Subject: own-brand 400 W servo motor

Hello,

We sell drives, ball screws and linear axes to small machine builders through our web shop. We want our own AC servo motor, with a built-in encoder, for our 200 V drive. Plan on 20,000 a year at a factory cost near 80 euros.

It must give 1.27 N m at 3000 rpm, 3.82 N m peak and 4500 rpm at most, with ripple under 5 % at rated torque. The shaft takes 245 N across it, 5 mm from its tip, and 74 N along it. With both loads the bearings should last 20,000 hours at 3000 rpm. No brake.

The drive gives three-phase PWM at 2.6 A continuous and 8 A peak, and 5 V for the encoder. It reads 2000 pulses and an index on three signal pairs, which carry the pole position for the first 20 ms. Its pole count can be set.

The machine side is the usual 60 mm square flange: pilot 50 h7, 3 mm high, and four M5 screws on a 70 mm circle, put in from the motor's side. The shaft is 14 h6 and ends 30 mm from the mounting face, with an open keyway for a 5 x 5 x 20 key. The body stays inside the 60 mm square and within 140 mm of the mounting face. Both cables leave on one side, with outlets no more than 50 mm from the shaft's axis. Tails are about 300 mm, with our four-pole power plug and eight-pole encoder plug. Mass: 2 kg at most, with tails.

It runs in 40 C air on an aluminium plate 250 mm square and 6 mm thick, with class B insulation, and IP55 except where the shaft comes out.

Many returns come from parcels. Motors get dropped, and people lift them by the cables. It should survive a 0.8 m drop in its carton and a 60 N pull on either cable. Our bench must be able to change the encoder and its cable.

Regards

The designer's answer:

**What 60 mm and 140 mm leave for torque**

The rated point is 1.27 N m × 314 rad/s = 399 W. The width is fixed, so torque has to come from magnets, copper and length. Ferrite magnets would suit the 80 euros, but their remanence is about 0.4 T against 1.4 T for neodymium. The 54 mm stack that I need with neodymium would grow to some 190 mm, past the 140 mm limit. So it is neodymium, sixteen small crowned blocks on the rotor's surface.

I take twelve teeth and eight poles, with one coil on each tooth and short end turns. A core split into single teeth would hold more copper, but it means twelve stacks to join and keep round. A one-piece lamination with 2 mm slot openings lets a needle wind every tooth in place, and the price decides for it. Stamping suits 108 sheets of 0.5 mm per motor.

Each coil has 50 turns of 0.56 mm wire, four coils in series to a phase. I estimate 2.4 A at rated torque and 7.8 A at peak. With 45 turns the rated current would be 2.4 × 50/45 = 2.7 A, over the drive's 2.6 A. More turns cost voltage: at 4500 rpm the leads already show about 0.53/1.73 × 471 = 144 V. The copper loss is 3 × 2.4² × 1.9 ohm = 33 W cold, and about 43 W hot. Filled epoxy, cast under vacuum, carries that heat to the frame. It also fills the paths round the insulation from wire to steel, which I keep at 1.5 mm or longer.

Twelve teeth and eight poles cog 24 times a turn, every 15 degrees. I split the magnets into two rows, offset by half of that, 7.5 degrees. One core shape does both rows: its key tab stands 3.75 degrees off a magnet seat, and the rear core is turned over. The cores are solid soft steel, cold-formed and broached, because the magnets' flux turns with them. At peak torque the glue on the shaft carries 3820/7 N over π × 14 × 54 mm², or 0.23 MPa. A glass wrap backs up the magnets' own bond and leaves an air gap of 0.4 mm.

**Screws outside the stator, screws in the corners**

The M5 heads must be reached from behind. A round 60 mm tube would clear them, but with a 55 mm stator inside it has no room for screws to hold the motor together. A square with a channel in each corner has both: the M5 screws lie in the channels, and eight lobes beside them take M3 screws, alternately for the body and for the encoder cover.

That section is constant, so the frame is a sawn 6063 extrusion, bored and faced. A die-cast can with 1 degree of draft over 76.5 mm would lose 1.3 mm at one end of a wall that is only about 2.4 mm at the channels. Steel would add about 0.29 kg to the frame alone. The frame is heated and shrunk onto the stack with 0.025 to 0.135 mm of grip, and a tab keys the stack in case heat slackens it.

The flange, rear bracket and encoder cover have bosses, ribs and pockets, so they are die-cast in A380, then machined at their seats and screw holes. The volume pays for the dies. A plastic cover would be cheaper, but it is the corner that a dropped parcel lands on.

**The shaft and its two bearings**

The bearings' middles are 79.5 mm apart, and the side load acts 32.5 mm ahead of the front one. The front bearing carries 245 × 112/79.5 = 345 N and the rear one 100 N. With 74 N pulling outward plus up to 39 N of preload, the front's equivalent load is about 413 N. A 6202 with 7.65 kN then lasts (7650/413)³ million turns, about 35,000 hours at 3000 rpm. A 6002 gives about 16,000 hours and fails.

A wave washer behind the rear bearing preloads both with 25 to 39 N. A 74 N push inward beats that, so the washer can't hold the front bearing by itself. A steel plate clamps its outer ring against the flange's lip, drawn up by the three M2 screws that also hold the front cap. A collar and a circlip hold the inner ring.

The rear 6001 slides in the bracket. It is pressed onto the bare rotor, so no pressing force passes through the balls. It then has to pass through the stator: 28 mm through a 29 mm bore. That sets the rotor at 28.2 mm. A slimmer one would accelerate faster.

The shaft is C45, turned, milled and ground. Its highest bending stress is at the relief behind the collar, 13.6 mm across: 100 N × 67.5 mm / 247 mm³ = 27 MPa. Trebled for a sharp notch that is 82 MPa, against some 250 MPa that C45 bears in rotating bending.

**An encoder without setting of its gap**

A complete bought encoder carries another maker's margin. I buy the glass disc, the lamp and a phased photodiode array instead, and make the base, hub and board. The array reads the disc directly, without a slit plate, across 1 mm. The hub stops on a shoulder of the shaft, so nobody sets that gap. The disc has 0.4 mm of play on its hub and is centred under a microscope before the glue cures. The base turns in two slots until the pole signal matches the winding, and is then locked. The board is to send pole signals, then pulses, through the same three pairs, so eight cores are enough. The chips that switch the signals and drive the lines aren't in the model yet.

**Cables that people pull**

An upright gland for an 8 mm cable stands some 25 mm off the body, which makes 55 mm from the axis. I use low moulded outlets in glass-filled nylon instead. Each presses a nitrile seal that is gasket and cable bush in one, from 2 mm to 1.6 mm. Brass sleeves set that squeeze and keep most of the screws' force off the nylon. Each jacket carries a crimped hexagon ferrule, shut in a pocket of its outlet, so pull, push and twist stop there and not at the ends of the cores.

The frame is 2.5 mm thick above the stator, too thin for a useful thread. The power outlet therefore has screws only at its rear, in the bracket. Feet round the screws bear on the bracket behind them too, and so the screws lever its front down onto the seal. Sealant on both faces of that seal and resin in the frame's lead notch are further barriers.

The phase cores are soldered into a circuit ring that links the coils, and are potted with it. A plug there would cost money and room. The encoder cable does get a plug, on the board, with slack in its cores so that it can be plugged in with the cover off.

**Building it and opening it**

The stator is wound, soldered to its ring, surge tested, shrunk into the frame and potted. The rotor is bonded, wrapped and balanced, and gets its bearings. It goes into the flange, the plate and cap follow, and only then is it magnetised. A fixture guides the stator over it. The bracket follows, with four M3 x 85 screws through the frame into the flange. The earth lug comes up through a window in the bracket and is screwed down from behind. Then come the power outlet, encoder, cover and encoder outlet. For service, the encoder outlet and four cover screws open the encoder.

**Check against the request**

- Rated and peak torque, 4500 rpm: to be tested. The estimates of 2.4 A and 7.8 A leave little below 2.6 A and 8 A; if the motor draws more, its coils need more turns.
- Ripple under 5 %: to be tested; I estimate 3 %.
- Bearings, 20,000 h: met for fatigue by calculation, about 35,000 h at the front, the worse one. Not shown for the grease, which may run near 100 C: its life must be worked out with the bearings' maker, and a hot-running grease specified.
- Encoder signals: 2000 pulses and an index are on the disc, but not shown on the three pairs until the board has its chips; the change from pole signals to pulses after 20 ms is to be tested.
- Flange, pilot, shaft and keyway: met, as given. The 14 h6 seat is 26 mm long; the last 4 mm before the mounting face widen to 15 mm for the bearing's seat, and the buyer has yet to say whether his couplings clear that.
- Body: length met, 124.5 mm; 60 mm square missed at the label, which adds 0.1 mm on the outlets' side and needs a recess in the frame or the buyer's consent.
- Outlets: met, both on one side, 42.1 mm from the axis at the power outlet and less at the other, where 50 mm is allowed.
- Tails and plugs: tails met, about 300 mm; the plugs have four and eight poles, but the buyer must still name their types.
- Mass: met, under 1.7 kg with tails, of 2 kg.
- Class B in 40 C air: to be tested. I estimate up to 112 C in the winding and 100 C at the encoder, so the encoder's lamp, connectors and cores are bought for 105 C. That margin is thin; if it proves too small, they must become 125 C types.
- IP55: to be tested, first at the front of the power outlet.
- Drop and 60 N pull: to be tested; the carton is still to be designed.
- Encoder and its cable changeable: met. A new encoder must have its lamp soldered to the board in place and be aligned to the winding again, and a new cable goes through the cover before its inner plug is fitted.
- 80 euros: not costed. The one-piece laminations, extruded frame, solid rotor cores and own encoder serve it.

Two trade-offs remain. A damaged power cable can't be replaced, because it is potted; it costs a stator. That stays open until the buyer accepts it or a connector is added. And the rotor's inertia, about 0.28 kg cm² by estimate, is the price of passing the rear bearing through the stator.

design.py (build123d, millimetres) builds the pieces and their assembly, and ends with product, the parts list, where each made piece names the folder of its shop programs. Its other words: bodies: what moves as one, the first standing still; joins: how the copies of a body hold; joints: a tree, each at 0 in the pose drawn; flexible: thin and springy; cables: drawn only; order: each copy with the way it comes from, and how far; show: about six seconds of the product at work; stands: false if it is held, hung or bolted down; mounted: what a wall, door or bench holds; in_place: wound, tied or threaded where it sits; yearly: how many are made in a year; spec: the ratings, loads, sizes and flows of such a product; drives: what moves each axis; tolerances: datums, sizes and fits that matter, by piece. Part 1 of 3:

FILE: design.py
"""AC servo motor, 400 W, 200 V class, 60 mm flange, with an optical incremental encoder."""

import math
from functools import cache

from build123d import *


# The motor's frame: z runs back from the mounting face along the shaft, y is up.

# Outline and mounting face
SIDE = 60
CHANNEL, CHANNEL_R, LOBE_R = 10.5, 5.5, 3  # corner channels for the mounting screws
PLATE_T, EAR_R = 6, 5.5
BOLT_CIRCLE, BOLT_HOLE = 70, 5.5  # for M5
PILOT_D, PILOT_H, RECESS_D, RECESS_FLOOR = 50, 3, 47.4, 0.8  # pilot 50 h7 of the 60 mm servo flange
FRAME_AT, BRACKET_AT, BRACKET_BACK, LENGTH = 11.5, 88, 93, 124.5
STOCK, DRAFT_OUT, DRAFT_IN, DRAFT_RIM, CAST_R = 0.4, 1.5, 3, 1, 0.8  # die castings
LEAD_IN, LENGTH_BAND = 0.3, 0.05
LOBE_SCREW = (26, 15.5)  # tie screws and cover screws take alternate lobes
TIE_HOLES = [tuple(Vector(LOBE_SCREW).rotate(Axis.Z, a))[:2] for a in range(0, 360, 90)]
COVER_HOLES = [(-x, y) for x, y in TIE_HOLES]
TIE_LENGTH, TIE_HEAD_BORE, TIE_HEAD_DEPTH, TIE_THREAD = 85, 5.8, 3.2, 7.5
TAP_DRILL = {2: 1.6, 2.5: 2.05, 3: 2.5}
CLEAR_HOLE = {2: 2.4, 2.5: 2.7, 3: 3.4}

# Bearings: bore, outside, width, inner ring's outside, ball
FRONT_BEARING, FRONT_BEARING_AT = (15, 35, 11, 21.4, 6), 2  # 6202, locating
REAR_BEARING, REAR_BEARING_AT = (12, 28, 8, 17.1, 4.8), 83  # 6001, sliding
BALL_PLAY, SHIELD_T, BEARING_FIT = 0.03, 0.3, 0.005  # the seats are k5
FRONT_BEARING_END = FRONT_BEARING_AT + FRONT_BEARING[2]
WAVE_OD, WAVE_ID, WAVE_T, WAVE_H = 27.6, 23, 0.3, 1.7  # 3.4 high when free, 20 N/mm: 34 N as fitted, 25 to 39 N at the lengths' limits
POCKET_FLOOR = REAR_BEARING_AT + REAR_BEARING[2] + WAVE_H
CLIP_T, CLIP_GROOVE_D, CLIP_GROOVE_W = 1, 14.3, 1.1  # DIN 471 for 15 mm

# Flange, inside
LIP_D, FRONT_BOSS_R, FRONT_POCKET_AT, FRONT_RIB = 30, 20.3, 4, 6
FRONT_BOSS_END = FRONT_BEARING_END - 0.3  # the hold-down plate bears on the outer ring
SPIGOT_L, SPIGOT_BORE, SPIGOT_PLAY = 2.5, 50.6, 0.03
LOBE_CORE_D = 4.4

# Front cap and hold-down plate
CAP_D, CAP_T, CAP_HOLE = 46.8, 0.6, 16.2
CAP_RISE, CAP_FOOT_R, CAP_BEND = 2.2, 18.7, 1.4
CAP_SCREW_R, CAP_SCREW_ANGLES = 20.7, (90, 210, 330)
HOLD_T, HOLD_D, HOLD_EAR_R, HOLD_FILLET = 2, 39, 3.2, 1
TONGUE_W, TONGUE_R, TONGUE_PLAY = 3, 26.6, 0.1  # the plate's three tongues lie in notches of the flange's spigot

# Stator: 12 teeth and 8 poles; the slots are open to the bore, and a needle winds each tooth through them
TEETH, TOOTH_PHASE = 12, 15
STATOR_D, STATOR_BORE, SHRINK_FIT = 55, 29, 0.09  # the rear bearing passes the bore on its shaft
RIM_BAND = (-0.05, 0.03)  # on the laminations' outside diameter, so that every stack is tight in its frame
TAB_W, TAB_H, TAB_PLAY = 2, 0.8, 0.3  # keys the stack to the frame, whose grip slackens when hot
STACK_AT, STACK, LAMINATION_T = 22.5, 54, 0.5  # stacks are made up to their height within 0.25, by a sheet more or less
LAMINATIONS = round(STACK / LAMINATION_T)
STACK_MID, STACK_END = STACK_AT + STACK / 2, STACK_AT + STACK
TOOTH_W, SLOT_MOUTH, TIP_R, SHOE_R, YOKE_R, PUNCH_R = 4, 2, 15.1, 15.7, 24.8, 0.25
PEG_R, PEG_D, PEG_L, PEG_PLAY = 25.7, 1.3, 1.5, 0.15  # three pegs locate each end insulator
TOOTH_ANGLES = [TOOTH_PHASE + k * 360 / TEETH for k in range(TEETH)]
HALF_SLOT = 180 / TEETH

# End insulators, slot liners, coils, resin and connection ring; every way from the wire to the steel is 1.5 mm or longer, and filled with resin
INSULATOR_D, INSULATOR_BORE, SADDLE_H, SADDLE_R, INNER_CHEEK_H, OUTER_CHEEK_H, CHEEK_DRAFT = 53.6, STATOR_BORE + 0.4, 2.6, 0.8, 4.2, 6, 0.6
GATE_FLAT = 0.5  # behind a tooth, where the cheek is thickest; keeps the gate's vestige off the frame
LINER_T, LINER_LAP = 0.25, SADDLE_H - SADDLE_R  # the liners stand out of the stack, along the insulators' saddles
COIL_FOOT, COIL_TOP, COIL_BUILD, NEEDLE_LANE, TURNS, WIRE_D = 16.4, YOKE_R - LINER_T, 3, 1.3, 50, 0.56  # layers of 13, 12, 12, 8 and 5 turns
COIL_LEAD_D, COIL_LEAD_R, COIL_LEAD_X = 0.6, 21.5, 2.6
RING_AT, RING_T, RING_OD, RING_ID, RING_HOLE = STACK_END + OUTER_CHEEK_H, 1.6, 52, 36.6, 0.8
PHASE_PAD_R, PHASE_PAD_ANGLES, PHASE_HOLE = 22, (63, 93, 123), 1.1
RESIN_SKIN, RESIN_CROWN_R, RESIN_RIM, RESIN_RIM_R, RESIN_END, RESIN_BORE_R = 0.5, 22, 85, 25, 86.5, 17.7  # 1.5 over the ring's solder joints
DIMPLE_D, DIMPLE_DEPTH = 3.2, 0.8  # in the resin's crown, between two coils, for each cap screw's tip
LEAD_BED_W, LEAD_BED_PLAY, LEAD_PLUG_AT, LEAD_PLUG_SUNK = 17, 0.6, 25.5, 0.1  # the resin beds the leads and plugs their notch

# Frame, inside
FRAME_BORE = STATOR_D - 1  # the step to STATOR_D stops the stack
LEAD_NOTCH_W, LEAD_NOTCH_L = 7.4, 6

# Shaft
SHAFT_OUT, SHAFT_D, SHOULDER_AT, SHOULDER_L, TIP_CHAMFER = 30, 14, -3, 1, 0.5  # 14 h6
KEY_W, KEY_DEPTH, KEY_L, KEY_N9 = 5, 3, 22.5, 0.03  # seat for a key DIN 6885, 5 x 5 x 20: 5 N9 wide, 3 +0.1 deep
CENTRE_D, CENTRE_PILOT, CENTRE_DEPTH = 3, 1.5, 3.5
COLLAR_D, CORE_BORE, GLUE_PLAY, NECK_D, STUB_D, STUB_PLAY = 19, 14, 0.06, 11, 8, 0.01  # the rotor is bonded on; the stub is ground
CORE_KEY_W, CORE_KEY_FLOOR, CORE_KEY_PLAY = 3, 6.2, 0.1  # the groove that clocks the rotor's cores
RELIEF_W, RELIEF_DEPTH = 1.3, 0.2
HUB_AT, SHAFT_END, FLAT_DEPTH, FLAT_L = 97.5, 106, 0.5, 4  # the hub stops on the stub's shoulder

# Rotor
POLES, SKEW, CORE_FLATS, ROW_L = 8, 7.5, 22, STACK / 2
MAGNET_W, MAGNET_T, MAGNET_CROWN_R, MAGNET_L, MAGNET_EDGE = 8.6, 2.9, 6.5, ROW_L - 0.2, 0.2
CORE_CORNER_R, CORE_TAB_R = 0.5, 0.1  # each magnet fills one flat of its core
WRAP_T = 0.2  # leaves an air gap of 0.4
BALANCE_D, BALANCE_T = 25, 3

# Rear bracket, inside
REAR_BOSS_AT, REAR_BOSS_R, WEB_AT, DECK_AT, DECK_D, ENCODER_PILOT_D = 82.5, 16.6, 90.5, 94.5, 53, 22
SCREW_PAD_W, SCREW_PAD_Y, OUTLET_PAD_W = 6, 22, 22
EARTH_R, EARTH_ANGLE, LUG_TURN, LUG_T, LUG_L, LUG_BARREL_D, TOOTHED_T = 22.8, 63, 172, 0.7, 8.5, 3, 0.4
LUG_WINDOW, LUG_WINDOW_AT, LEAD_RELIEF = (7, 4.2), (-0.7, 21.9), 0.3  # the earth lead passes the web with its lug on

# Encoder
BASE_FLOOR, BASE_R, BASE_WALL, BASE_SPIGOT_L, BASE_BORE, BASE_PLAY = 2, 19, 1.6, 1.5, 13, 0.08
BASE_SCREW_R, BASE_EAR_W, BASE_SLOT_ARC, BASE_WINDOW, WASHER_D, WASHER_T = 23, 6.6, 8, 6, 6, 0.5
BASE_ROOT_R, BASE_CORNER_R, BASE_LEDGE = BASE_WALL / 2, 1, 0.2  # the walls are rounded into the floor and into their posts
POST_R, POST_D, POST_PILOT, POST_PILOT_DEPTH, POST_CORE_D, POST_CORE_DEPTH = 19.8, 5.4, 1.8, 6, 2.4, 5.7
POST_ANGLES = (45, 135, 225, 315)
PIN_R, PIN_ANGLE, PIN_D, PIN_L, PIN_PLAY, PIN_POST_D, PIN_SLOT_L = 18.9, 22, 2, 1.5, 0.05, 3.2, 2.8  # two pins locate the board
TRACK_R = 14.5  # the light path, straight below the shaft
LAMP_AT, LAMP_SEAT, TOWER_D, TOWER_END, LAMP_LEAD_R, LAMP_LEAD_AT, LAMP_PITCH, LAMP_HOLE = 98, 99, 6.4, 104, 20.6, 95.9, 2.54, 0.9
HUB_D, HUB_FLANGE_D, HUB_FLANGE_T, HUB_SPIGOT_L, SET_SCREW_AT = 16, 20, 1.5, 1.2, 101.2
DISC_AT, DISC_D, DISC_BORE, DISC_T, DISC_PLAY, ARRAY_SIDE, ARRAY_T = 105, 33, 12, 1, 0.4, 5, 0.9
HUB_SPIGOT_D = DISC_BORE - DISC_PLAY  # room to centre the disc by its track, and for the hub to grow when hot
DISC_GAP = 1  # the phased array looks straight at the disc, and its gap needs no setting
BOARD_AT = DISC_AT + DISC_T + DISC_GAP + ARRAY_T
BOARD_D, BOARD_T, BOARD_NOTCH_W, BOARD_NOTCH_Y, DRIVER_NOTCH_R, BOARD_FILLET = 46, 1.6, 13, 19.5, 4, 1
SOCKET_Y, SOCKET_SIZE, SOCKET_PITCH, MATED_H = 13.5, (13.25, 4.25, 4.05), 1.25, 7.3  # JST GH, 8 poles
SOCKET_WALL, LATCH_AT, LATCH_W, LATCH_BARB = 0.8, 3.2, 3, 0.4

# Encoder cover
GASKET_T, GASKET_GAP = 0.5, 0.4
COVER_AT = BRACKET_BACK + GASKET_GAP
COVER_L, COVER_DRAFT, COVER_EDGE_R = LENGTH - COVER_AT, 0.9, 0.8
COVER_RECESS_R, COVER_RECESS_DEPTH = 3.4, 4.2
COVER_WALL, COVER_END_WALL, COVER_DRAFT_IN, COVER_BOSS_R, COVER_HOLE = 1.8, 2, 1.7, 3.6, 3.5
COVER_PAD_W, COVER_PAD_AT, COVER_PAD_Y = 5.4, 3, 25.4
COVER_SCREW_L = 32  # the tips end in the bracket, short of the frame

# Outlets, seals and cables
SEAL_T, SEAL_GAP, OUTLET_WALL, OUTLET_DRAFT, MOULD_R = 2, 1.6, 1.5, 3, 0.4  # the screws' sleeves set the gap; nitrile of 40 Shore A
EAR_H, SLEEVE_D, SLEEVE_FIT = 4.4, 3.6, 0.03  # the sleeves take the screws' force off the nylon
POWER_AT, POWER_W, POWER_L, POWER_BODY_L, POWER_CORNER = 72.5, 21, 21, 15.2, 0.8
POWER_H, POWER_EAVES, POWER_RIDGE, POWER_TAIL_W, POWER_TAIL_H = 10.5, 7.9, 10, 10, 9.5
POWER_SCREW_X, POWER_SCREW_AT, POWER_CABLE_D, POWER_CABLE_H = 7.6, 90.5, 8, 4
POWER_BUSH_D, POWER_BUSH_L, POWER_RIB, POWER_FOOT = 10, 2.8, 1.2, (5.5, 5.6)
POWER_CLAMP_AT, POWER_CLAMP_AF, POWER_POCKET_H, POWER_CRADLE_W = 4.3, 9, 9.2, 12.4
SIGNAL_AT, SIGNAL_W, SIGNAL_L, SIGNAL_H, SIGNAL_CORNER = 100.3, 23.4, 11.4, 7.2, 2.5
SIGNAL_SCREW_X, SIGNAL_RECESS_D, SIGNAL_OPENING, SIGNAL_CABLE_D = 8.4, 5.4, 4, 7
SIGNAL_CLAMP_AF, SIGNAL_BUSH_H, SIGNAL_HOLE, SIGNAL_JACKET_END = 8.2, 2.1, 7.2, 27.5
SIGNAL_POCKET_D, SIGNAL_POCKET_AT = 2, (6.3, 3.2)
JACKET_SQUEEZE, BUSH_SQUEEZE, FOOT_PLAY = 0.3, 0.3, 0.2
CLAMP_L, CLAMP_CRIMP, CLAMP_CORNER, CLAMP_PLAY, POCKET_DRAFT = 3.5, 0.5, 0.8, 0.35, 0.8  # hexagon ferrules, each shut in a pocket of its outlet
POWER_CORE_D, SIGNAL_CORE_D, CORE_BEND, SIGNAL_BEND, SLACK_Y = 1.5, 0.7, 4.6, 3, -4
PHASE_PITCH, PHASE_Y, PHASE_Z, PHASE_LANE, PHASE_TURNS = 1.9, 35.1, 85.1, 24.8, ((8.9, 22.6), (-9.6, 22))
EARTH_X, EARTH_Y, EARTH_Z = -2.3, 36.9, 86.9
OUTLET_SCREW_L, OUTLET_THREAD = 10, 4.7
LABEL_AT, LABEL_W, LABEL_L, LABEL_T = 44, 33, 20, 0.1

# Plugs
PLUG_BODY, PLUG_EDGE_R, PLUG_HEEL_R = (19.5, 12, 20), 0.6, 2.5  # the hood: long, thick, high
PLUG_BOOT_D, PLUG_BOOT_L = 10, 7
PLUG_PANEL, PLUG_PANEL_AT, PLUG_RELIEF = (11, 13), 10.5, 0.2
PLUG_SCREW_AT, PLUG_SCREW_D, PLUG_SCREW_SUNK = (17, 7.8), 2.6, 0.6
PLUG_NOSE, SHELL_T, SHELL_R, INSERT_SUNK = (12, 7.5, 14.5), 0.4, 1, 0.3
SHELL_RIM, SHELL_WINDOW_L, SHELL_BAR_W, SHELL_BAR_PITCH, SHELL_TONGUE_W = 0.4, 2.4, 1.2, 5, 3
SHELL_PANEL, SHELL_PANEL_AT, SHELL_DIMPLE_D, SHELL_DIMPLE_AT = (6.5, 11.5), -5, 1.4, -4
CONTACT_PITCH, CONTACT_SLOT, CONTACT_MOUTH = 2.5, (1, 1.2), (2.4, 11, 7)
BUTTON_W, BUTTON_L, BUTTON_H, BUTTON_GAP, BUTTON_SUNK, BUTTON_R = 10, 7.3, 1.4, 0.8, 1.5, 0.5
GUARD_W, GUARD_L, GUARD_T, GUARD_AT = 6, 5, 1.8, 10.1
HOOK_W, HOOK_L, HOOK_T, HOOK_AT, HOOK_BARB = 4, 6, 0.4, 8.6, (1.6, 0.7)
PLUG_AT, PLUG_YAW, PLUG_PITCH = (-119, 151), 27, 18.5
POWER_PLUG, POWER_PLUG_AT = (24, 11.4, 9.8), (-50, 180)


def polar(r, angle):
    return r * math.cos(math.radians(angle)), r * math.sin(math.radians(angle))


def tan(angle):
    return math.tan(math.radians(angle))


def round_the_teeth(corners):
    """The corners of one tooth pitch, repeated round the axis."""
    return [polar(math.hypot(u, v), a + math.degrees(math.atan2(v, u))) for a in TOOTH_ANGLES for u, v in corners]


CAP_HOLES = [polar(CAP_SCREW_R, a) for a in CAP_SCREW_ANGLES]
BOLT_HOLES = [polar(BOLT_CIRCLE / 2, a) for a in range(45, 360, 90)]
POST_HOLES = [polar(POST_R, a) for a in POST_ANGLES]
BASE_HOLES = [(BASE_SCREW_R, 0), (-BASE_SCREW_R, 0)]
EARTH_HOLE = polar(EARTH_R, EARTH_ANGLE)
COIL_LEADS = round_the_teeth([(COIL_LEAD_R, -COIL_LEAD_X), (COIL_LEAD_R, COIL_LEAD_X)])
PHASE_PADS = [polar(PHASE_PAD_R, a) for a in PHASE_PAD_ANGLES]
LAMP_HOLES = [(s * LAMP_PITCH / 2, -LAMP_LEAD_R) for s in (-1, 1)]
PEG_HOLES = [polar(PEG_R, a) for a in TOOTH_ANGLES[::4]]
PIN_PLACES = [polar(PIN_R, PIN_ANGLE + a) for a in (0, 180)]
BOTTOM = (Align.CENTER, Align.CENTER, Align.MIN)
TOP = (Align.CENTER, Align.CENTER, Align.MAX)


def half_section(points):
    """A sketch of (radius, z) corners, to revolve about z."""
    with BuildSketch(Plane.XZ) as section:
        Polygon(*points, align=None)
    return section.sketch


def body_outline(z=0, inset=0, lobe_r=LOBE_R):
    """The square with its four corner channels."""
    half = SIDE / 2 - inset
    with BuildSketch(Plane.XY.offset(z)) as outline:
        Rectangle(2 * half, 2 * half)
        with GridLocations(2 * half, 2 * half, 2, 2):
            Rectangle(2 * CHANNEL, 2 * CHANNEL, mode=Mode.SUBTRACT)
        roots = [v for v in outline.vertices() if max(abs(v.X), abs(v.Y)) < half - 1]
        fillet(roots, CHANNEL_R + inset)
        fillet([v for v in outline.vertices() if max(abs(v.X), abs(v.Y)) > half - 0.01], lobe_r)
    return outline.sketch


def drafted(sketch, length, angle, end_r=0):
    """The sketch drawn out along z, up or down, narrowing by the draft angle; end_r rounds the far end."""
    prisms = []
    for face in sketch.faces():
        pull = Plane(face.center(), z_dir=(0, 0, math.copysign(1, length)))
        with BuildPart() as prism:
            extrude(face, amount=abs(length), dir=pull.z_dir)
            draft([f for f in prism.faces() if abs(f.normal_at().Z) < 0.1], pull, angle)
            if end_r:
                fillet(prism.faces().sort_by(Axis(pull.origin, pull.z_dir))[-1].edges(), end_r)
        prisms.append(prism.part)
    return prisms


def disc(d, z, places=((0, 0),)):
    with BuildSketch(Plane.XY.offset(z)) as circles:
        with Locations(*places):
            Circle(d / 2)
    return circles.sketch


def tapped_hole(d, thread):
    """A blind tapped hole from z = 0 down: the thread, the drilled run-out and the drill's point."""
    r, drilled = TAP_DRILL[d] / 2, thread + 1
    return half_section([(0, 0), (d / 2, 0), (d / 2, -thread), (r, -thread), (r, -drilled), (0, -drilled - r * tan(20))])


def tapped(d, thread):
    with BuildPart() as hole:
        revolve(tapped_hole(d, thread), Axis.Z)
    return hole.part


# Housing

@cache
def flange_casting():
    spigot_end, boss_end = FRAME_AT + SPIGOT_L + STOCK, FRONT_BOSS_END + STOCK
    pocket_r, bore_r = SPIGOT_BORE / 2 - STOCK, FRONT_BEARING[1] / 2 - STOCK
    with BuildPart() as casting:
        with BuildSketch(Plane.XY.offset(-STOCK), mode=Mode.PRIVATE) as plate:
            RectangleRounded(SIDE, SIDE, EAR_R)
        Box(2 * SIDE, 2 * SIDE, 2 * PLATE_T)
        add(drafted(body_outline(-STOCK), FRAME_AT + 2 * STOCK, DRAFT_RIM))
        fillet([e for e in casting.edges().filter_by_position(Axis.Z, PLATE_T - 0.01, PLATE_T + 0.01) if e.length < SIDE], CAST_R)  # the neck's root
        add(drafted(plate.sketch, FRAME_AT + 2 * STOCK, DRAFT_RIM), mode=Mode.INTERSECT)
        add(drafted(disc(PILOT_D + 3 * STOCK, -STOCK), -PILOT_H, DRAFT_IN))
        add(drafted(disc(FRAME_BORE + 3 * STOCK, FRAME_AT + STOCK), SPIGOT_L, DRAFT_IN))
        add(drafted(disc(RECESS_D - 2 * STOCK, -PILOT_H - STOCK), PILOT_H + RECESS_FLOOR, DRAFT_IN, CAST_R), mode=Mode.SUBTRACT)
        revolve(half_section([
            (0, 0), (LIP_D / 2 - STOCK - 0.2, 0), (LIP_D / 2 - STOCK, FRONT_BEARING_AT + STOCK), (bore_r - 0.45, FRONT_BEARING_AT + STOCK),
            (bore_r + 0.1, boss_end), (pocket_r, boss_end), (pocket_r + 0.1, spigot_end), (0, spigot_end)]), Axis.Z, mode=Mode.SUBTRACT)
        with BuildSketch(Plane.XY.offset(boss_end), mode=Mode.PRIVATE) as pockets:
            Circle(pocket_r - 0.05)
            Circle(FRONT_BOSS_R, mode=Mode.SUBTRACT)
            with PolarLocations(CAP_SCREW_R, 3, CAP_SCREW_ANGLES[0]):
                Rectangle(SIDE / 4, FRONT_RIB, mode=Mode.SUBTRACT)
            fillet(pockets.vertices(), 1.5)
        add(drafted(pockets.sketch, FRONT_POCKET_AT - boss_end, DRAFT_IN, CAST_R), mode=Mode.SUBTRACT)
        with BuildSketch(Plane.XY.offset(FRONT_BOSS_END - LEAD_IN), mode=Mode.PRIVATE) as notches:  # for the hold-down plate's tongues
            with PolarLocations(TONGUE_R, 3, CAP_SCREW_ANGLES[0]):
                Rectangle(2 * SPIGOT_L, TONGUE_W + TONGUE_PLAY)
        add(drafted(notches.sketch, SPIGOT_L, -DRAFT_IN), mode=Mode.SUBTRACT)
        add(drafted(disc(LOBE_CORE_D, FRAME_AT + STOCK, COVER_HOLES), FRONT_POCKET_AT - FRAME_AT - STOCK, DRAFT_IN, CAST_R), mode=Mode.SUBTRACT)
        add(drafted(disc(TAP_DRILL[3], FRAME_AT + STOCK, TIE_HOLES), -TIE_THREAD - 1, DRAFT_OUT, CAST_R), mode=Mode.SUBTRACT)
    return casting.part


# Turned profiles, as (radius, z)
FLANGE_FRONT = [(BOLT_CIRCLE / 2 + EAR_R + 1, 0), (PILOT_D / 2, 0), (PILOT_D / 2, LEAD_IN - PILOT_H), (PILOT_D / 2 - LEAD_IN, -PILOT_H),
                (RECESS_D / 2, -PILOT_H), (RECESS_D / 2, RECESS_FLOOR), (LIP_D / 2, RECESS_FLOOR)]
FLANGE_BORE = [(SPIGOT_BORE / 2, FRAME_AT + SPIGOT_L), (SPIGOT_BORE / 2, FRONT_BOSS_END), (FRONT_BEARING[1] / 2 + LEAD_IN, FRONT_BOSS_END),
               (FRONT_BEARING[1] / 2, FRONT_BOSS_END - LEAD_IN), (FRONT_BEARING[1] / 2, FRONT_BEARING_AT), (LIP_D / 2, FRONT_BEARING_AT)]


def spigot_profile(bore, seat, way):
    """A spigot for that bore of the frame, from its end out over the seating face."""
    r, end = (bore - SPIGOT_PLAY) / 2, seat + way * SPIGOT_L
    return [(r - LEAD_IN, end), (r, end - way * LEAD_IN), (r, seat), (BOLT_CIRCLE / 2 + 1, seat)]


FLANGE_SPIGOT = spigot_profile(FRAME_BORE, FRAME_AT, 1)
BRACKET_SPIGOT = spigot_profile(STATOR_D, BRACKET_AT, -1)


def make_flange():
    with BuildPart() as flange:
        add(flange_casting())
        revolve(half_section([*FLANGE_FRONT, *FLANGE_BORE[::-1], *FLANGE_SPIGOT, (FLANGE_SPIGOT[-1][0], STACK_AT), (0, STACK_AT), (0, -PLATE_T),
                              (FLANGE_FRONT[0][0], -PLATE_T)]), Axis.Z, mode=Mode.SUBTRACT)
        extrude(disc(BOLT_HOLE, 0, BOLT_HOLES), amount=PLATE_T, mode=Mode.SUBTRACT)
        extrude(disc(CLEAR_HOLE[2], 0, CAP_HOLES), amount=FRONT_BEARING_END, mode=Mode.SUBTRACT)
        hole = tapped(3, TIE_THREAD)
        with Locations(*[(x, y, FRAME_AT) for x, y in TIE_HOLES]):
            add(hole, mode=Mode.SUBTRACT)
    return flange.part


def cap_face(depth, rim_r=CAP_D / 2, hole_r=CAP_HOLE / 2):
    """The cap's section line at that depth behind its outer face; z = 0 is the face that seats."""
    reach = 2 * CAP_BEND + CAP_T
    slope = math.degrees(math.acos(1 - CAP_RISE / reach))
    crown_r, rim_z = CAP_FOOT_R - polar(reach, slope)[1], depth - CAP_T
    down, across = polar(CAP_BEND + depth, slope)
    turn = (CAP_FOOT_R - across, -CAP_T - CAP_BEND + down)
    with BuildLine() as line:
        Line((rim_r, rim_z), (CAP_FOOT_R, rim_z))
        TangentArc((CAP_FOOT_R, rim_z), turn, tangent=(-1, 0))
        TangentArc((crown_r, rim_z - CAP_RISE), turn, tangent=(1, 0))
        Line((crown_r, rim_z - CAP_RISE), (hole_r, rim_z - CAP_RISE))
    return line.line


def make_front_cap():
    with BuildPart() as cap:
        with BuildSketch(Plane.XZ):
            with BuildLine():
                add([cap_face(0), cap_face(CAP_T)])
                Line((CAP_D / 2, 0), (CAP_D / 2, -CAP_T))
                Line((CAP_HOLE / 2, -CAP_RISE), (CAP_HOLE / 2, -CAP_RISE - CAP_T))
            make_face()
        revolve(axis=Axis.Z)
        extrude(disc(CLEAR_HOLE[2], 0, CAP_HOLES), amount=-CAP_T, mode=Mode.SUBTRACT)
    return cap.part


def hold_down_outline():
    with BuildSketch() as outline:
        Circle(HOLD_D / 2)
        with Locations(*CAP_HOLES):
            Circle(HOLD_EAR_R)
        with PolarLocations(TONGUE_R, 3, CAP_SCREW_ANGLES[0]):
            RectangleRounded(TONGUE_R - CAP_SCREW_R, TONGUE_W, HOLD_FILLET / 2, align=(Align.MAX, Align.CENTER))
        fillet([v for v in outline.vertices() if math.hypot(v.X, v.Y) < CAP_SCREW_R + HOLD_EAR_R and abs(v.Y) > 0.01
                and all(abs(v.Y - y) > 0.01 for _, y in CAP_HOLES)], HOLD_FILLET)
    return outline.sketch


def make_hold_down_plate():
    with BuildPart() as plate:
        extrude(hold_down_outline(), amount=HOLD_T)
        Hole(LIP_D / 2)
        with Locations(*CAP_HOLES):
            Hole(2 / 2)  # M2
    return plate.part


FRAME_INSIDE = [(STATOR_D / 2 + LEAD_IN, BRACKET_AT), (STATOR_D / 2, BRACKET_AT - LEAD_IN), (STATOR_D / 2, STACK_AT), (FRAME_BORE / 2, STACK_AT),
                (FRAME_BORE / 2, FRAME_AT + LEAD_IN), (FRAME_BORE / 2 + LEAD_IN, FRAME_AT)]


def lead_notch():
    """The way for the power leads, seen from above."""
    with BuildSketch(Plane.XZ) as notch:
        with Locations((0, BRACKET_AT)):
            SlotOverall(2 * LEAD_NOTCH_L, LEAD_NOTCH_W, rotation=90)
    return notch.sketch


def key_tab(play=0):
    """The stator's tab, behind the first tooth; with play, its groove in the frame."""
    with BuildSketch() as tab:
        with PolarLocations(STATOR_D / 2 + TAB_H + play, 1, TOOTH_PHASE):
            RectangleRounded(2 * TAB_W, TAB_W + play, PUNCH_R, align=(Align.MAX, Align.CENTER))
    return tab.sketch


def make_frame():
    with BuildPart() as frame:
        with BuildSketch(Plane.XY.offset(FRAME_AT)):
            add(body_outline())
            add(key_tab(TAB_PLAY), mode=Mode.SUBTRACT)
        extrude(amount=BRACKET_AT - FRAME_AT)
        revolve(half_section([(0, BRACKET_AT), *FRAME_INSIDE, (0, FRAME_AT)]), Axis.Z, mode=Mode.SUBTRACT)
        extrude(disc(CLEAR_HOLE[3], FRAME_AT, TIE_HOLES + COVER_HOLES), amount=BRACKET_AT - FRAME_AT, mode=Mode.SUBTRACT)
        extrude(lead_notch(), amount=-SIDE, mode=Mode.SUBTRACT)
    return frame.part


def lug_window():
    with BuildSketch(Plane.XY.offset(WEB_AT)) as window:
        with Locations(LUG_WINDOW_AT):
            RectangleRounded(*LUG_WINDOW, 1.5)
    return drafted(window.sketch, DECK_AT + STOCK - WEB_AT, DRAFT_IN)[0]


@cache
def bracket_casting():
    parting, spigot_end, boss_end = BRACKET_BACK + STOCK, BRACKET_AT - SPIGOT_L - STOCK, REAR_BOSS_AT - STOCK
    bore_r = REAR_BEARING[1] / 2 - STOCK
    with BuildPart() as casting:
        add(drafted(body_outline(parting), BRACKET_AT - STOCK - parting, DRAFT_RIM))
        with BuildSketch(Plane.XY.offset(parting), mode=Mode.PRIVATE) as seat:  # of the power outlet
            with Locations((0, SIDE / 2)):
                Rectangle(OUTLET_PAD_W, 2 * STOCK)
        add(drafted(seat.sketch, BRACKET_AT - STOCK - parting, DRAFT_RIM))
        add(drafted(disc(DECK_D + 3 * STOCK, parting), DECK_AT - BRACKET_BACK, DRAFT_IN))
        add(drafted(disc(STATOR_D + 3 * STOCK, BRACKET_AT - STOCK), -SPIGOT_L, DRAFT_IN))
        add(drafted(disc(SPIGOT_BORE + 2 * STOCK, spigot_end), WEB_AT - spigot_end, DRAFT_IN, CAST_R), mode=Mode.SUBTRACT)
        with BuildSketch(Plane.XY.offset(WEB_AT), mode=Mode.PRIVATE) as pads:
            with Locations(*[(s * POWER_SCREW_X, SCREW_PAD_Y + SCREW_PAD_W / 2) for s in (-1, 1)]):
                RectangleRounded(SCREW_PAD_W, SCREW_PAD_W, 1)
        add(drafted(pads.sketch, BRACKET_AT - WEB_AT, DRAFT_IN))
        with BuildSketch(Plane.XY.offset(BRACKET_AT - STOCK), mode=Mode.PRIVATE) as gap:  # in the spigot, for the potted leads
            with Locations((0, STATOR_D / 2)):
                Rectangle(LEAD_BED_W + 2 * LEAD_BED_PLAY, 2 * (STATOR_D / 2 - SCREW_PAD_Y))
        add(drafted(gap.sketch, -SPIGOT_L, -DRAFT_IN), mode=Mode.SUBTRACT)
        with BuildSketch(Plane.XY.offset(BRACKET_AT + LEAD_RELIEF), mode=Mode.PRIVATE) as relief:  # over the resin that plugs the frame's notch
            with Locations((0, STATOR_D / 2 + LEAD_RELIEF)):
                Rectangle(LEAD_NOTCH_W + 2 * LEAD_BED_PLAY, SCREW_PAD_W, align=(Align.CENTER, Align.MAX))
        add(drafted(relief.sketch, -SPIGOT_L, -DRAFT_IN), mode=Mode.SUBTRACT)
        add(lug_window(), mode=Mode.SUBTRACT)
        add(drafted(disc(2 * REAR_BOSS_R + 2 * STOCK, WEB_AT), boss_end - WEB_AT, DRAFT_OUT))
        revolve(half_section([
            (0, boss_end), (bore_r + 0.1, boss_end), (bore_r - 0.4, POCKET_FLOOR - STOCK), (ENCODER_PILOT_D / 2 - STOCK, POCKET_FLOOR - STOCK),
            (ENCODER_PILOT_D / 2 - STOCK - 0.2, DECK_AT + STOCK), (0, DECK_AT + STOCK)]), Axis.Z, mode=Mode.SUBTRACT)
    return casting.part


BRACKET_BORE = [(REAR_BEARING[1] / 2 + LEAD_IN, REAR_BOSS_AT), (REAR_BEARING[1] / 2, REAR_BOSS_AT + LEAD_IN), (REAR_BEARING[1] / 2, POCKET_FLOOR),
                (ENCODER_PILOT_D / 2, POCKET_FLOOR), (ENCODER_PILOT_D / 2, DECK_AT - LEAD_IN)]
BRACKET_REAR = [(ENCODER_PILOT_D / 2 + LEAD_IN, DECK_AT), (DECK_D / 2 - LEAD_IN, DECK_AT), (DECK_D / 2, DECK_AT - LEAD_IN), (DECK_D / 2, BRACKET_BACK),
                (BRACKET_SPIGOT[-1][0], BRACKET_BACK)]


def make_rear_bracket():
    between = (REAR_BOSS_R + SPIGOT_BORE / 2) / 2
    with BuildPart() as bracket:
        add(bracket_casting())
        revolve(half_section([*BRACKET_BORE, *BRACKET_REAR, *BRACKET_SPIGOT[::-1], (between, BRACKET_AT - SPIGOT_L), (between, REAR_BOSS_AT)]),
                Axis.Z, mode=Mode.INTERSECT)
        split(bisect_by=Plane.XZ.offset(-SIDE / 2))  # flush with the frame, under the outlet's seal
        extrude(disc(CLEAR_HOLE[3], BRACKET_AT, TIE_HOLES), amount=BRACKET_BACK - BRACKET_AT, mode=Mode.SUBTRACT)
        extrude(disc(TIE_HEAD_BORE, BRACKET_BACK, TIE_HOLES), amount=-TIE_HEAD_DEPTH, mode=Mode.SUBTRACT)
        extrude(disc(3, DECK_AT, COVER_HOLES), amount=BRACKET_AT - DECK_AT, mode=Mode.SUBTRACT)  # M3
        extrude(disc(3, DECK_AT, [EARTH_HOLE]), amount=WEB_AT - DECK_AT, mode=Mode.SUBTRACT)  # M3
        extrude(disc(2.5, DECK_AT, BASE_HOLES), amount=WEB_AT - DECK_AT, mode=Mode.SUBTRACT)  # M2.5
        hole = tapped(2.5, OUTLET_THREAD)
        with Locations(*[Pos(s * POWER_SCREW_X, SIDE / 2, POWER_SCREW_AT) * Rot(-90, 0, 0) for s in (-1, 1)]):
            add(hole, mode=Mode.SUBTRACT)
    return bracket.part


def make_cover_gasket():
    with BuildPart() as gasket:
        extrude(body_outline(), amount=GASKET_T)
        Hole(DECK_D / 2 + 0.1)
        with Locations(*COVER_HOLES):
            Hole(CLEAR_HOLE[3] / 2)
    return gasket.part


def cover_recesses(z, grown=0):
    """The seats of the four cover screws, open to the side and to the channel."""
    r, size = COVER_RECESS_R + grown, SIDE / 4
    with BuildSketch(Plane.XY.offset(z)) as seats:
        with PolarLocations(0, 4):
            with Locations((LOBE_SCREW[0] - r + size / 2, r - LOBE_SCREW[1] - size / 2)):
                RectangleRounded(size, size, r)
    return seats.sketch


@cache
def cover_casting():
    """z = 0 is the faced rim."""
    seat, ceiling = COVER_L - COVER_RECESS_DEPTH, COVER_L - COVER_END_WALL
    with BuildPart() as room:
        with BuildSketch(Plane.XY.offset(-STOCK), mode=Mode.PRIVATE) as mouth:
            add(body_outline(inset=COVER_WALL, lobe_r=2))
            with PolarLocations(0, 4):
                with Locations((LOBE_SCREW[0] - COVER_BOSS_R + SIDE / 8, COVER_BOSS_R - LOBE_SCREW[1] - SIDE / 8)):
                    RectangleRounded(SIDE / 4, SIDE / 4, COVER_BOSS_R, mode=Mode.SUBTRACT)
            Circle(DECK_D / 2 + 0.15)
        add(drafted(mouth.sketch, ceiling + STOCK, COVER_DRAFT_IN, CAST_R))
        with BuildSketch(Plane.XY.offset(COVER_PAD_AT), mode=Mode.PRIVATE) as pads:
            with Locations((0, COVER_PAD_Y + COVER_PAD_W / 2)):
                with Locations((-SIGNAL_SCREW_X, 0), (SIGNAL_SCREW_X, 0), (SIGNAL_SCREW_X + COVER_PAD_W / 2, 0)):  # the last joins the screw's boss
                    RectangleRounded(COVER_PAD_W, COVER_PAD_W, CAST_R)
        add(drafted(pads.sketch, ceiling, -COVER_DRAFT), mode=Mode.SUBTRACT)
        add(drafted(cover_recesses(seat - COVER_END_WALL, COVER_WALL), COVER_RECESS_DEPTH + 1, -DRAFT_IN), mode=Mode.SUBTRACT)
    with BuildPart() as casting:
        add(drafted(body_outline(-STOCK), COVER_L + STOCK, COVER_DRAFT))
        fillet(casting.edges().group_by(Axis.Z)[-1], COVER_EDGE_R)
        add(drafted(cover_recesses(COVER_L, COVER_RECESS_DEPTH * tan(DRAFT_IN)), -COVER_RECESS_DEPTH, DRAFT_IN, 0.5), mode=Mode.SUBTRACT)
        add(room.part, mode=Mode.SUBTRACT)
    return casting.part


# The encoder outlet's seat on the cover's drafted top: z out of the cover, y to the rear.
SIGNAL_SEAT_PLACE = Pos(0, SIDE / 2 - (SIGNAL_AT - COVER_AT + STOCK) * tan(COVER_DRAFT), SIGNAL_AT - COVER_AT) * Rot(COVER_DRAFT - 90, 0, 0) * Rot(0, 0, 180)


def make_encoder_cover():
    with BuildPart() as cover:
        add(cover_casting())
        split(bisect_by=Plane.XY)
        extrude(disc(COVER_HOLE, 0, COVER_HOLES), amount=COVER_L, mode=Mode.SUBTRACT)
        with Locations(SIGNAL_SEAT_PLACE):
            Cylinder(SIGNAL_HOLE / 2, SIDE / 4, mode=Mode.SUBTRACT)
            with GridLocations(2 * SIGNAL_SCREW_X, 0, 2, 1):
                Cylinder(2.5 / 2, SIDE / 4, mode=Mode.SUBTRACT)  # M2.5
    return cover.part


def make_label():
    with BuildPart() as label:
        with BuildSketch():
            RectangleRounded(LABEL_W, LABEL_L, 0.5)
        extrude(amount=LABEL_T)
    return label.part


# Stator

def beside_slot(radius, across):
    """A point so far out along a tooth and so far from its middle, in the frame of the next slot, whose middle is x."""
    return tuple(Vector(radius, -across).rotate(Axis.Z, HALF_SLOT))[:2]


def slot_corners(mouth_r):
    """One slot, anticlockwise from its mouth."""
    side = [(mouth_r, SLOT_MOUTH / 2), (TIP_R, SLOT_MOUTH / 2), beside_slot(SHOE_R, TOOTH_W / 2), beside_slot(YOKE_R, TOOTH_W / 2)]
    return [*[(x, -y) for x, y in side], (beside_slot(YOKE_R, YOKE_R * tan(HALF_SLOT))[0], 0), *side[::-1]]


SLOT_CORNERS = slot_corners(STATOR_BORE / 2 - 1)
SLOT_PLACES = [Rot(0, 0, a - HALF_SLOT) for a in TOOTH_ANGLES]


def slot():
    with BuildSketch() as outline:
        Polygon(*SLOT_CORNERS, align=None)
        fillet(outline.vertices(), PUNCH_R)
    return outline.sketch


def stator_outline():
    with BuildSketch() as outline:
        Circle((STATOR_D + SHRINK_FIT) / 2)
        add(key_tab())
    return outline.sketch


def make_stator_lamination():
    with BuildPart() as lamination:
        with BuildSketch():
            add(stator_outline())
            add([place * slot() for place in SLOT_PLACES], mode=Mode.SUBTRACT)
            Circle(STATOR_BORE / 2, mode=Mode.SUBTRACT)
            with Locations(*PEG_HOLES):
                Circle((PEG_D + PEG_PLAY) / 2, mode=Mode.SUBTRACT)
        extrude(amount=LAMINATION_T)
    return lamination.part


@cache
def make_end_insulator():
    """z = 0 lies on the stack, and x runs along the first tooth. A saddle and an inner cheek on each tooth; the outer cheek is one ring, and carries the connection ring."""
    with BuildSketch() as rim:
        Circle(INSULATOR_D / 2)
        split(bisect_by=Plane.YZ.offset(GATE_FLAT - INSULATOR_D / 2))
        RegularPolygon(YOKE_R, TEETH, major_radius=False, rotation=HALF_SLOT, mode=Mode.SUBTRACT)
    tip, bore = (beside_slot(r, SLOT_MOUTH / 2) for r in (TIP_R - PUNCH_R / 2, INSULATOR_BORE / 2))
    side = [bore, tip, (SHOE_R - PUNCH_R / 2, TOOTH_W / 2), (COIL_FOOT, TOOTH_W / 2)]
    with BuildSketch() as shoe:
        Polygon(*[(x, -y) for x, y in side], *side[::-1], (INSULATOR_BORE / 2 + PUNCH_R / 2, 0), align=None)
    with BuildPart() as tooth:
        with BuildSketch(Plane.YZ.offset(SHOE_R)) as saddle:
            Rectangle(TOOTH_W, SADDLE_H, align=(Align.CENTER, Align.MIN))
            fillet(saddle.vertices().group_by(Axis.Y)[-1], SADDLE_R)
        extrude(amount=YOKE_R + SADDLE_R - SHOE_R)
        add(drafted(shoe.sketch, INNER_CHEEK_H, CHEEK_DRAFT))
    with BuildPart() as insulator:
        add(drafted(rim.sketch, OUTER_CHEEK_H, CHEEK_DRAFT))
        with PolarLocations(0, TEETH):
            add(tooth.part)
        with PolarLocations(PEG_R, len(PEG_HOLES)):
            Cylinder(PEG_D / 2, PEG_L, align=TOP)
        chamfer(insulator.edges().group_by(Axis.Z)[0], PUNCH_R)
    return insulator.part


INSULATOR_PLACES = [Pos(0, 0, z) * Rot(0, 0, TOOTH_PHASE) * Rot(turn, 0, 0) for z, turn in ((STACK_AT, 180), (STACK_END, 0))]


def lined_slot():
    """What the liner leaves of a slot, with its mouth."""
    with BuildSketch() as room:
        Polygon(*SLOT_CORNERS, align=None)
        offset(amount=-LINER_T, kind=Kind.INTERSECTION)
    return room.sketch


@cache
def make_slot_liner():
    """One creased sheet from tip to tip of a slot; z = 0 is the middle of the stack."""
    with BuildPart() as liner:
        with BuildSketch():
            add(slot())
            add(lined_slot(), mode=Mode.SUBTRACT)
            split(bisect_by=Plane.YZ.offset(TIP_R + LINER_T / 2))
        extrude(amount=STACK / 2 + LINER_LAP, both=True)
    return liner.part


# One pole: z runs out along the tooth from the axis, y along the shaft.

SPOOL_W, SPOOL_L = TOOTH_W + 2 * LINER_T, STACK + 2 * SADDLE_H
POLE_PLACES = [Rot(0, 0, a) * Plane((0, 0, STACK_MID), x_dir=(0, 1, 0), z_dir=(1, 0, 0)).location for a in TOOTH_ANGLES]


def spool(radius, build=0):
    """The line round the lined tooth and its two saddles, grown by what is wound on them."""
    with BuildSketch(Plane.XY.offset(radius)) as line:
        RectangleRounded(SPOOL_W + 2 * build, SPOOL_L + 2 * build, SADDLE_R + build)
    return line.sketch


@cache
def winding():
    """The turns, built up as far as the needle's lane, with both wire ends and all that they enclose."""
    bare = SPOOL_W / 2 + NEEDLE_LANE / 2 / polar(1, HALF_SLOT)[0]
    with BuildPart() as turns:
        loft([spool(COIL_FOOT, COIL_FOOT * tan(HALF_SLOT) - bare), spool((bare + COIL_BUILD) / tan(HALF_SLOT), COIL_BUILD), spool(COIL_TOP, COIL_BUILD)], ruled=True)
        with BuildSketch(Plane.XZ.offset(-SPOOL_L / 2)):
            with Locations(*[(s * COIL_LEAD_X, COIL_LEAD_R) for s in (-1, 1)]):
                Circle(COIL_LEAD_D / 2)
        extrude(amount=STACK_MID + SPOOL_L / 2 - RING_AT - RING_T - 0.6)
    return turns.part


def make_coil():
    with BuildPart() as coil:
        add(winding())
        extrude(spool(SHOE_R), amount=YOKE_R - SHOE_R, mode=Mode.SUBTRACT)
    return coil.part


LUG_PLACE = Pos(*EARTH_HOLE, DECK_AT) * Rot(0, 0, LUG_TURN)


@cache
def power_cores():
    """The ways of U, V, W and earth from the jacket's end down through the frame's notch: the phases to their lands, the earth on through the bracket to its lug."""
    start, lands = POWER_AT + POWER_CLAMP_AT + CLAMP_L, [(*pad, RING_AT + RING_T) for pad in PHASE_PADS]
    barrel, bend = ((LUG_PLACE * Pos(LUG_L + past, 0, TOOTHED_T + LUG_BARREL_D / 2)).position for past in (0, CORE_BEND + 0.1))
    ways = []
    for x, turns, land in zip((PHASE_PITCH, 0, -PHASE_PITCH), (PHASE_TURNS[:1], (), PHASE_TURNS[1:]), lands):
        ways.append([(x, PHASE_Y, start), (x, PHASE_Y, PHASE_Z), (x, PHASE_LANE, PHASE_Z), *[(*turn, PHASE_Z) for turn in turns], land])
    ways.append([(EARTH_X, EARTH_Y, start), (EARTH_X, EARTH_Y, EARTH_Z), (bend.X, bend.Y, EARTH_Z), bend, barrel])
    return [bent(corners, CORE_BEND) for corners in ways]


def bent(corners, radius):
    """The straights and arcs of a wire that is bent round these corners."""
    corners, edges = [Vector(c) for c in corners], []
    here = corners[0]
    for before, corner, after in zip(corners, corners[1:], corners[2:]):
        into, out = (corner - before).normalized(), (after - corner).normalized()
        reach = radius * tan(into.get_angle(out) / 2)
        edges += [Edge.make_line(here, corner - into * reach), Edge.make_tangent_arc(corner - into * reach, into, corner + out * reach)]
        here = corner + out * reach
    return [*edges, Edge.make_line(here, corners[-1])]


def make_resin():
    # Cast under vacuum round a mandrel in the bore. It fills the slots, buries the coils, the ring and its joints, and plugs the leads' notch.
    bore, foot = STATOR_BORE / 2, INNER_CHEEK_H + RESIN_SKIN
    crown, cheek = STACK_AT - OUTER_CHEEK_H, INSULATOR_D / 2 - GATE_FLAT - RESIN_SKIN / 2
    with BuildPart() as resin:
        revolve(half_section([(bore, STACK_AT), (bore, STACK_AT - foot), (RESIN_CROWN_R, crown), (cheek, crown), (cheek, STACK_AT)]), Axis.Z)
        add(drafted(disc(DIMPLE_D, crown, CAP_HOLES), DIMPLE_DEPTH, DRAFT_IN), mode=Mode.SUBTRACT)
        revolve(half_section([(bore, STACK_END), (STATOR_D / 2, STACK_END), (STATOR_D / 2, RESIN_RIM), (RESIN_RIM_R, RESIN_RIM), (RESIN_RIM_R, RESIN_END),
                              (RESIN_BORE_R, RESIN_END), (RESIN_BORE_R, STACK_END + foot + RESIN_SKIN), (bore, STACK_END + foot)]), Axis.Z)
        with BuildSketch(Plane.XY.offset(RESIN_RIM)):
            Circle(STATOR_D / 2)
            with Locations((0, RESIN_CROWN_R)):
                Rectangle(LEAD_BED_W, SIDE, align=(Align.CENTER, Align.MIN), mode=Mode.INTERSECT)
        extrude(amount=RESIN_END - RESIN_RIM)
        extrude(Pos(0, LEAD_PLUG_AT) * lead_notch(), amount=LEAD_PLUG_AT - SIDE / 2)
        split(bisect_by=Plane.XY.offset(BRACKET_AT - LEAD_PLUG_SUNK), keep=Keep.BOTTOM)
        with BuildSketch(Plane.XY.offset(STACK_AT)):
            add([place * lined_slot() for place in SLOT_PLACES])
            Circle(bore + RESIN_SKIN / 5, mode=Mode.SUBTRACT)
        extrude(amount=STACK)
        add([place * winding() for place in POLE_PLACES], mode=Mode.SUBTRACT)
        add([place * make_end_insulator() for place in INSULATOR_PLACES], mode=Mode.SUBTRACT)
        add([Pos(0, 0, STACK_MID) * place * make_slot_liner() for place in SLOT_PLACES], mode=Mode.SUBTRACT)
        revolve(half_section([(d / 2, RING_AT + z) for d, z in ((RING_ID, 0), (RING_OD, 0), (RING_OD, RING_T), (RING_ID, RING_T))]), Axis.Z, mode=Mode.SUBTRACT)
        for way in power_cores():
            with BuildSketch(Plane(way[0] @ 0, z_dir=way[0] % 0)):
                Circle(POWER_CORE_D / 2 + 0.05)
            sweep(path=Wire(way), mode=Mode.SUBTRACT)
    return resin.part


def make_connection_ring():
    with BuildPart() as ring:
        Cylinder(RING_OD / 2, RING_T, align=BOTTOM)
        Hole(RING_ID / 2)
        with Locations(*COIL_LEADS):
            Hole(RING_HOLE / 2)
        with Locations(*PHASE_PADS):
            Hole(PHASE_HOLE / 2)
    return ring.part

# Rotor

def shaft_profile(stock=0):
    """(radius, z) from the output end to the encoder end, without its grooves; stock is left on the ground seats."""
    tip, journal, seat = SHAFT_D / 2 + stock, (FRONT_BEARING[0] + BEARING_FIT) / 2 + stock, (CORE_BORE - GLUE_PLAY) / 2 + stock
    rear, stub, collar_end = (REAR_BEARING[0] + BEARING_FIT) / 2 + stock, (STUB_D - STUB_PLAY) / 2 + stock, STACK_AT - BALANCE_T
    rear_end = REAR_BEARING_AT + REAR_BEARING[2]
    return [(SHAFT_D / 2 - TIP_CHAMFER, -SHAFT_OUT), (tip, TIP_CHAMFER + stock - SHAFT_OUT), (tip, SHOULDER_AT - SHOULDER_L + 2 * stock), (journal, SHOULDER_AT + 2 * stock),
            (journal, FRONT_BEARING_END), (COLLAR_D / 2, FRONT_BEARING_END), (COLLAR_D / 2, collar_end), (seat, collar_end),
            (seat, REAR_BEARING_AT - 1 - 5 * stock), (CORE_BORE / 2 - 0.2, REAR_BEARING_AT), (rear, REAR_BEARING_AT), (rear, rear_end + 0.5 - 2 * stock),
            (NECK_D / 2, rear_end + 1.5), (NECK_D / 2, HUB_AT), (stub, HUB_AT), (stub, SHAFT_END - LEAD_IN - stock), (stub - LEAD_IN - stock, SHAFT_END)]


# Grooves: floor diameter, from, to
SHAFT_GROOVES = [(CLIP_GROOVE_D, FRONT_BEARING_AT - CLIP_GROOVE_W, FRONT_BEARING_AT),
                 (FRONT_BEARING[0] - 2 * RELIEF_DEPTH, FRONT_BEARING_END - RELIEF_W, FRONT_BEARING_END),
                 (CORE_BORE - 2 * RELIEF_DEPTH, STACK_AT - BALANCE_T, STACK_AT - BALANCE_T + RELIEF_W),
                 (REAR_BEARING[0] - 2 * RELIEF_DEPTH, REAR_BEARING_AT, REAR_BEARING_AT + RELIEF_W),
                 (STUB_D - 2 * RELIEF_DEPTH, HUB_AT, HUB_AT + RELIEF_W)]


def centre_hole(end, way):
    """A 60 degree centre with its pilot, as (radius, z) from the axis out."""
    cone = (CENTRE_D - CENTRE_PILOT) / 2 / tan(30)
    return [(0, end + way * (CENTRE_DEPTH + CENTRE_PILOT / 2 * tan(20))), (CENTRE_PILOT / 2, end + way * CENTRE_DEPTH), (CENTRE_PILOT / 2, end + way * cone), (CENTRE_D / 2, end)]


def make_shaft():
    with BuildPart() as shaft:
        revolve(half_section([*centre_hole(-SHAFT_OUT, 1), *shaft_profile(), *centre_hole(SHAFT_END, -1)[::-1]]), Axis.Z)
        for floor, start, end in SHAFT_GROOVES:
            revolve(half_section([(floor / 2, start), (COLLAR_D, start), (COLLAR_D, end), (floor / 2, end)]), Axis.Z, mode=Mode.SUBTRACT)
        with BuildSketch(Plane.XZ.offset(KEY_DEPTH - SHAFT_D / 2)):
            with Locations((0, -SHAFT_OUT)):
                SlotOverall(2 * KEY_L, KEY_W, rotation=90)
        extrude(amount=-KEY_DEPTH, mode=Mode.SUBTRACT)
        with BuildSketch(Plane.XZ.offset(-CORE_KEY_FLOOR)):  # for the cores' tabs, open to the rear
            with Locations((0, REAR_BEARING_AT)):
                SlotCenterToCenter(2 * (REAR_BEARING_AT - STACK_AT), CORE_KEY_W, rotation=90)
        extrude(amount=-KEY_DEPTH, mode=Mode.SUBTRACT)
        with Locations((STUB_D / 2, 0, SET_SCREW_AT)):
            Box(2 * FLAT_DEPTH, STUB_D, FLAT_L, mode=Mode.SUBTRACT)  # the flat for the hub's set screw
    return shaft.part


def sleeve_bore(bore, length):
    """A through bore from z = 0 with a lead-in at both ends."""
    r = bore / 2
    return [(r + LEAD_IN, 0), (r, LEAD_IN), (r, length - LEAD_IN), (r + LEAD_IN, length)]


SEAT_ANGLES = [(k * 360 / POLES) - SKEW / 2 for k in range(POLES)]


def rotor_outline():
    """Eight flats, each the seat of a magnet."""
    with BuildSketch() as outline:
        RegularPolygon(CORE_FLATS / 2, POLES, major_radius=False, rotation=SEAT_ANGLES[0] + 180 / POLES)
        fillet(outline.vertices(), CORE_CORNER_R)
    return outline.sketch


def rotor_bore():
    """The bore with its tab, which stands half the skew off a seat: the rear core is turned over, and so its magnets are offset against cogging."""
    with BuildSketch() as bore:
        Circle(CORE_BORE / 2)
        with Locations((0, CORE_KEY_FLOOR + CORE_KEY_PLAY)):
            RectangleRounded(CORE_KEY_W - CORE_KEY_PLAY, CORE_KEY_W, CORE_TAB_R, align=(Align.CENTER, Align.MIN), mode=Mode.SUBTRACT)
    return bore.sketch


def make_rotor_core():
    """Solid soft steel behind one row of magnets: their flux turns with it, so it needs no laminations."""
    with BuildPart() as core:
        with BuildSketch():
            add(rotor_outline())
            add(rotor_bore(), mode=Mode.SUBTRACT)
        extrude(amount=ROW_L)
        mouth = CORE_BORE / 2 + LEAD_IN
        for end, way in ((0, 1), (ROW_L, -1)):
            revolve(half_section([(0, end), (mouth, end), (0, end + way * mouth)]), Axis.Z, mode=Mode.SUBTRACT)  # lead-in of bore and tab
    return core.part


def make_magnet():
    """x = 0 is the face that is bonded; the crown thins toward the edges."""
    with BuildPart() as magnet:
        with BuildSketch() as section:
            with Locations((MAGNET_T - MAGNET_CROWN_R, 0)):
                Circle(MAGNET_CROWN_R)
            Rectangle(MAGNET_T + 1, MAGNET_W, align=(Align.MIN, Align.CENTER), mode=Mode.INTERSECT)
            chamfer(section.vertices().group_by(Axis.X)[0], MAGNET_EDGE)
        extrude(amount=MAGNET_L / 2, both=True)
    return magnet.part


def make_magnet_wrap():
    with BuildPart() as wrap:
        Cylinder(CORE_FLATS / 2 + MAGNET_T + WRAP_T, STACK, align=BOTTOM)
        Hole(CORE_FLATS / 2 + MAGNET_T)
    return wrap.part


def make_balance_ring():
    r = BALANCE_D / 2
    with BuildPart() as ring:
        revolve(half_section([*sleeve_bore(CORE_BORE, BALANCE_T), (r - LEAD_IN, BALANCE_T), (r, BALANCE_T - LEAD_IN), (r, LEAD_IN), (r - LEAD_IN, 0)]), Axis.Z)
    return ring.part


def make_inner_ring(bearing):
    bore, outside, width, land, ball = bearing
    with BuildPart() as ring:
        Cylinder(land / 2, width, align=BOTTOM)
        Hole(bore / 2)
        with Locations((0, 0, width / 2)):
            Torus((bore + outside) / 4, ball / 2 + BALL_PLAY, mode=Mode.SUBTRACT)  # the raceway
    return ring.part


def make_outer_ring(bearing):
    bore, outside, width, land, ball = bearing
    outer_land = bore + outside - land
    with BuildPart() as ring:
        Cylinder(outside / 2, width, align=BOTTOM)
        chamfer(ring.edges().filter_by(GeomType.CIRCLE), LEAD_IN)
        Hole(outer_land / 2)
        with BuildSketch(Plane.XY.offset(SHIELD_T), Plane.XY.offset(width - 2 * SHIELD_T)):
            Circle(outer_land / 2)
            Circle(land / 2 + 0.25, mode=Mode.SUBTRACT)
        extrude(amount=SHIELD_T)
        with Locations((0, 0, width / 2)):
            Torus((bore + outside) / 4, ball / 2)
    return ring.part


def make_circlip():
    inner, lug, back, wide, gap, hole = CLIP_GROOVE_D / 2, 3.6, 2.2, 3.4, 3.3, 1.7
    across = gap / 2 + wide / 2
    with BuildPart() as ring:
        with BuildSketch() as flat:
            with Locations((0, 0.2 * back)):
                Circle(inner + 0.8 * back)
            with Locations((-across, -0.6 * inner), (across, -0.6 * inner)):
                Rectangle(wide, inner + lug, align=(Align.CENTER, Align.MAX))
            Circle(inner + lug, mode=Mode.INTERSECT)
            Circle(inner, mode=Mode.SUBTRACT)
            Rectangle(gap, inner + 2 * lug, align=(Align.CENTER, Align.MAX), mode=Mode.SUBTRACT)
            fillet(flat.vertices(), 0.15 * back)
            down = math.sqrt((inner + lug - hole) ** 2 - across**2)
            with Locations((-across, -down), (across, -down)):
                Circle(hole / 2, mode=Mode.SUBTRACT)  # for the pliers
        extrude(amount=CLIP_T)
    return ring.part


def make_wave_washer():
    wave = (WAVE_H - WAVE_T) / 2
    rims = [Edge.make_spline([(*polar(d / 2, a), wave + polar(wave, 3 * a)[0]) for a in range(0, 360, 10)], periodic=True) for d in (WAVE_ID, WAVE_OD)]
    with BuildPart() as washer:
        extrude(Face.make_surface_from_curves(*rims), amount=WAVE_T, dir=(0, 0, 1))
    return washer.part


# Encoder

def base_floor():
    """The floor's rim runs round the wall, its posts and both ears."""
    with BuildSketch() as floor:
        Circle(BASE_R + BASE_LEDGE)
        add([disc(POST_D + 2 * BASE_LEDGE, 0, POST_HOLES), disc(PIN_POST_D + 2 * BASE_LEDGE, 0, PIN_PLACES)])
        with PolarLocations(BASE_SCREW_R - BASE_EAR_W / 2, 2):
            RectangleRounded(2 * BASE_EAR_W, 2 * BASE_EAR_W, BASE_EAR_W / 2)
    return floor.sketch


def base_wall():
    """The wall with the board's posts, open on one side for the hub's hex key."""
    with BuildSketch(Plane.XY.offset(BASE_FLOOR)) as wall:
        Circle(BASE_R)
        Circle(BASE_R - BASE_WALL, mode=Mode.SUBTRACT)
        add([disc(POST_D, 0, POST_HOLES), disc(PIN_POST_D, 0, PIN_PLACES)])
        with Locations((BASE_R, 0)):
            Rectangle(BASE_WINDOW, BASE_WINDOW, mode=Mode.SUBTRACT)
        fillet([v for v in wall.vertices() if abs(v.Y) > BASE_WINDOW / 2 + 1], BASE_CORNER_R)
        fillet([v for v in wall.vertices() if abs(v.Y) < BASE_WINDOW / 2 + 1], MOULD_R)
    return wall.sketch
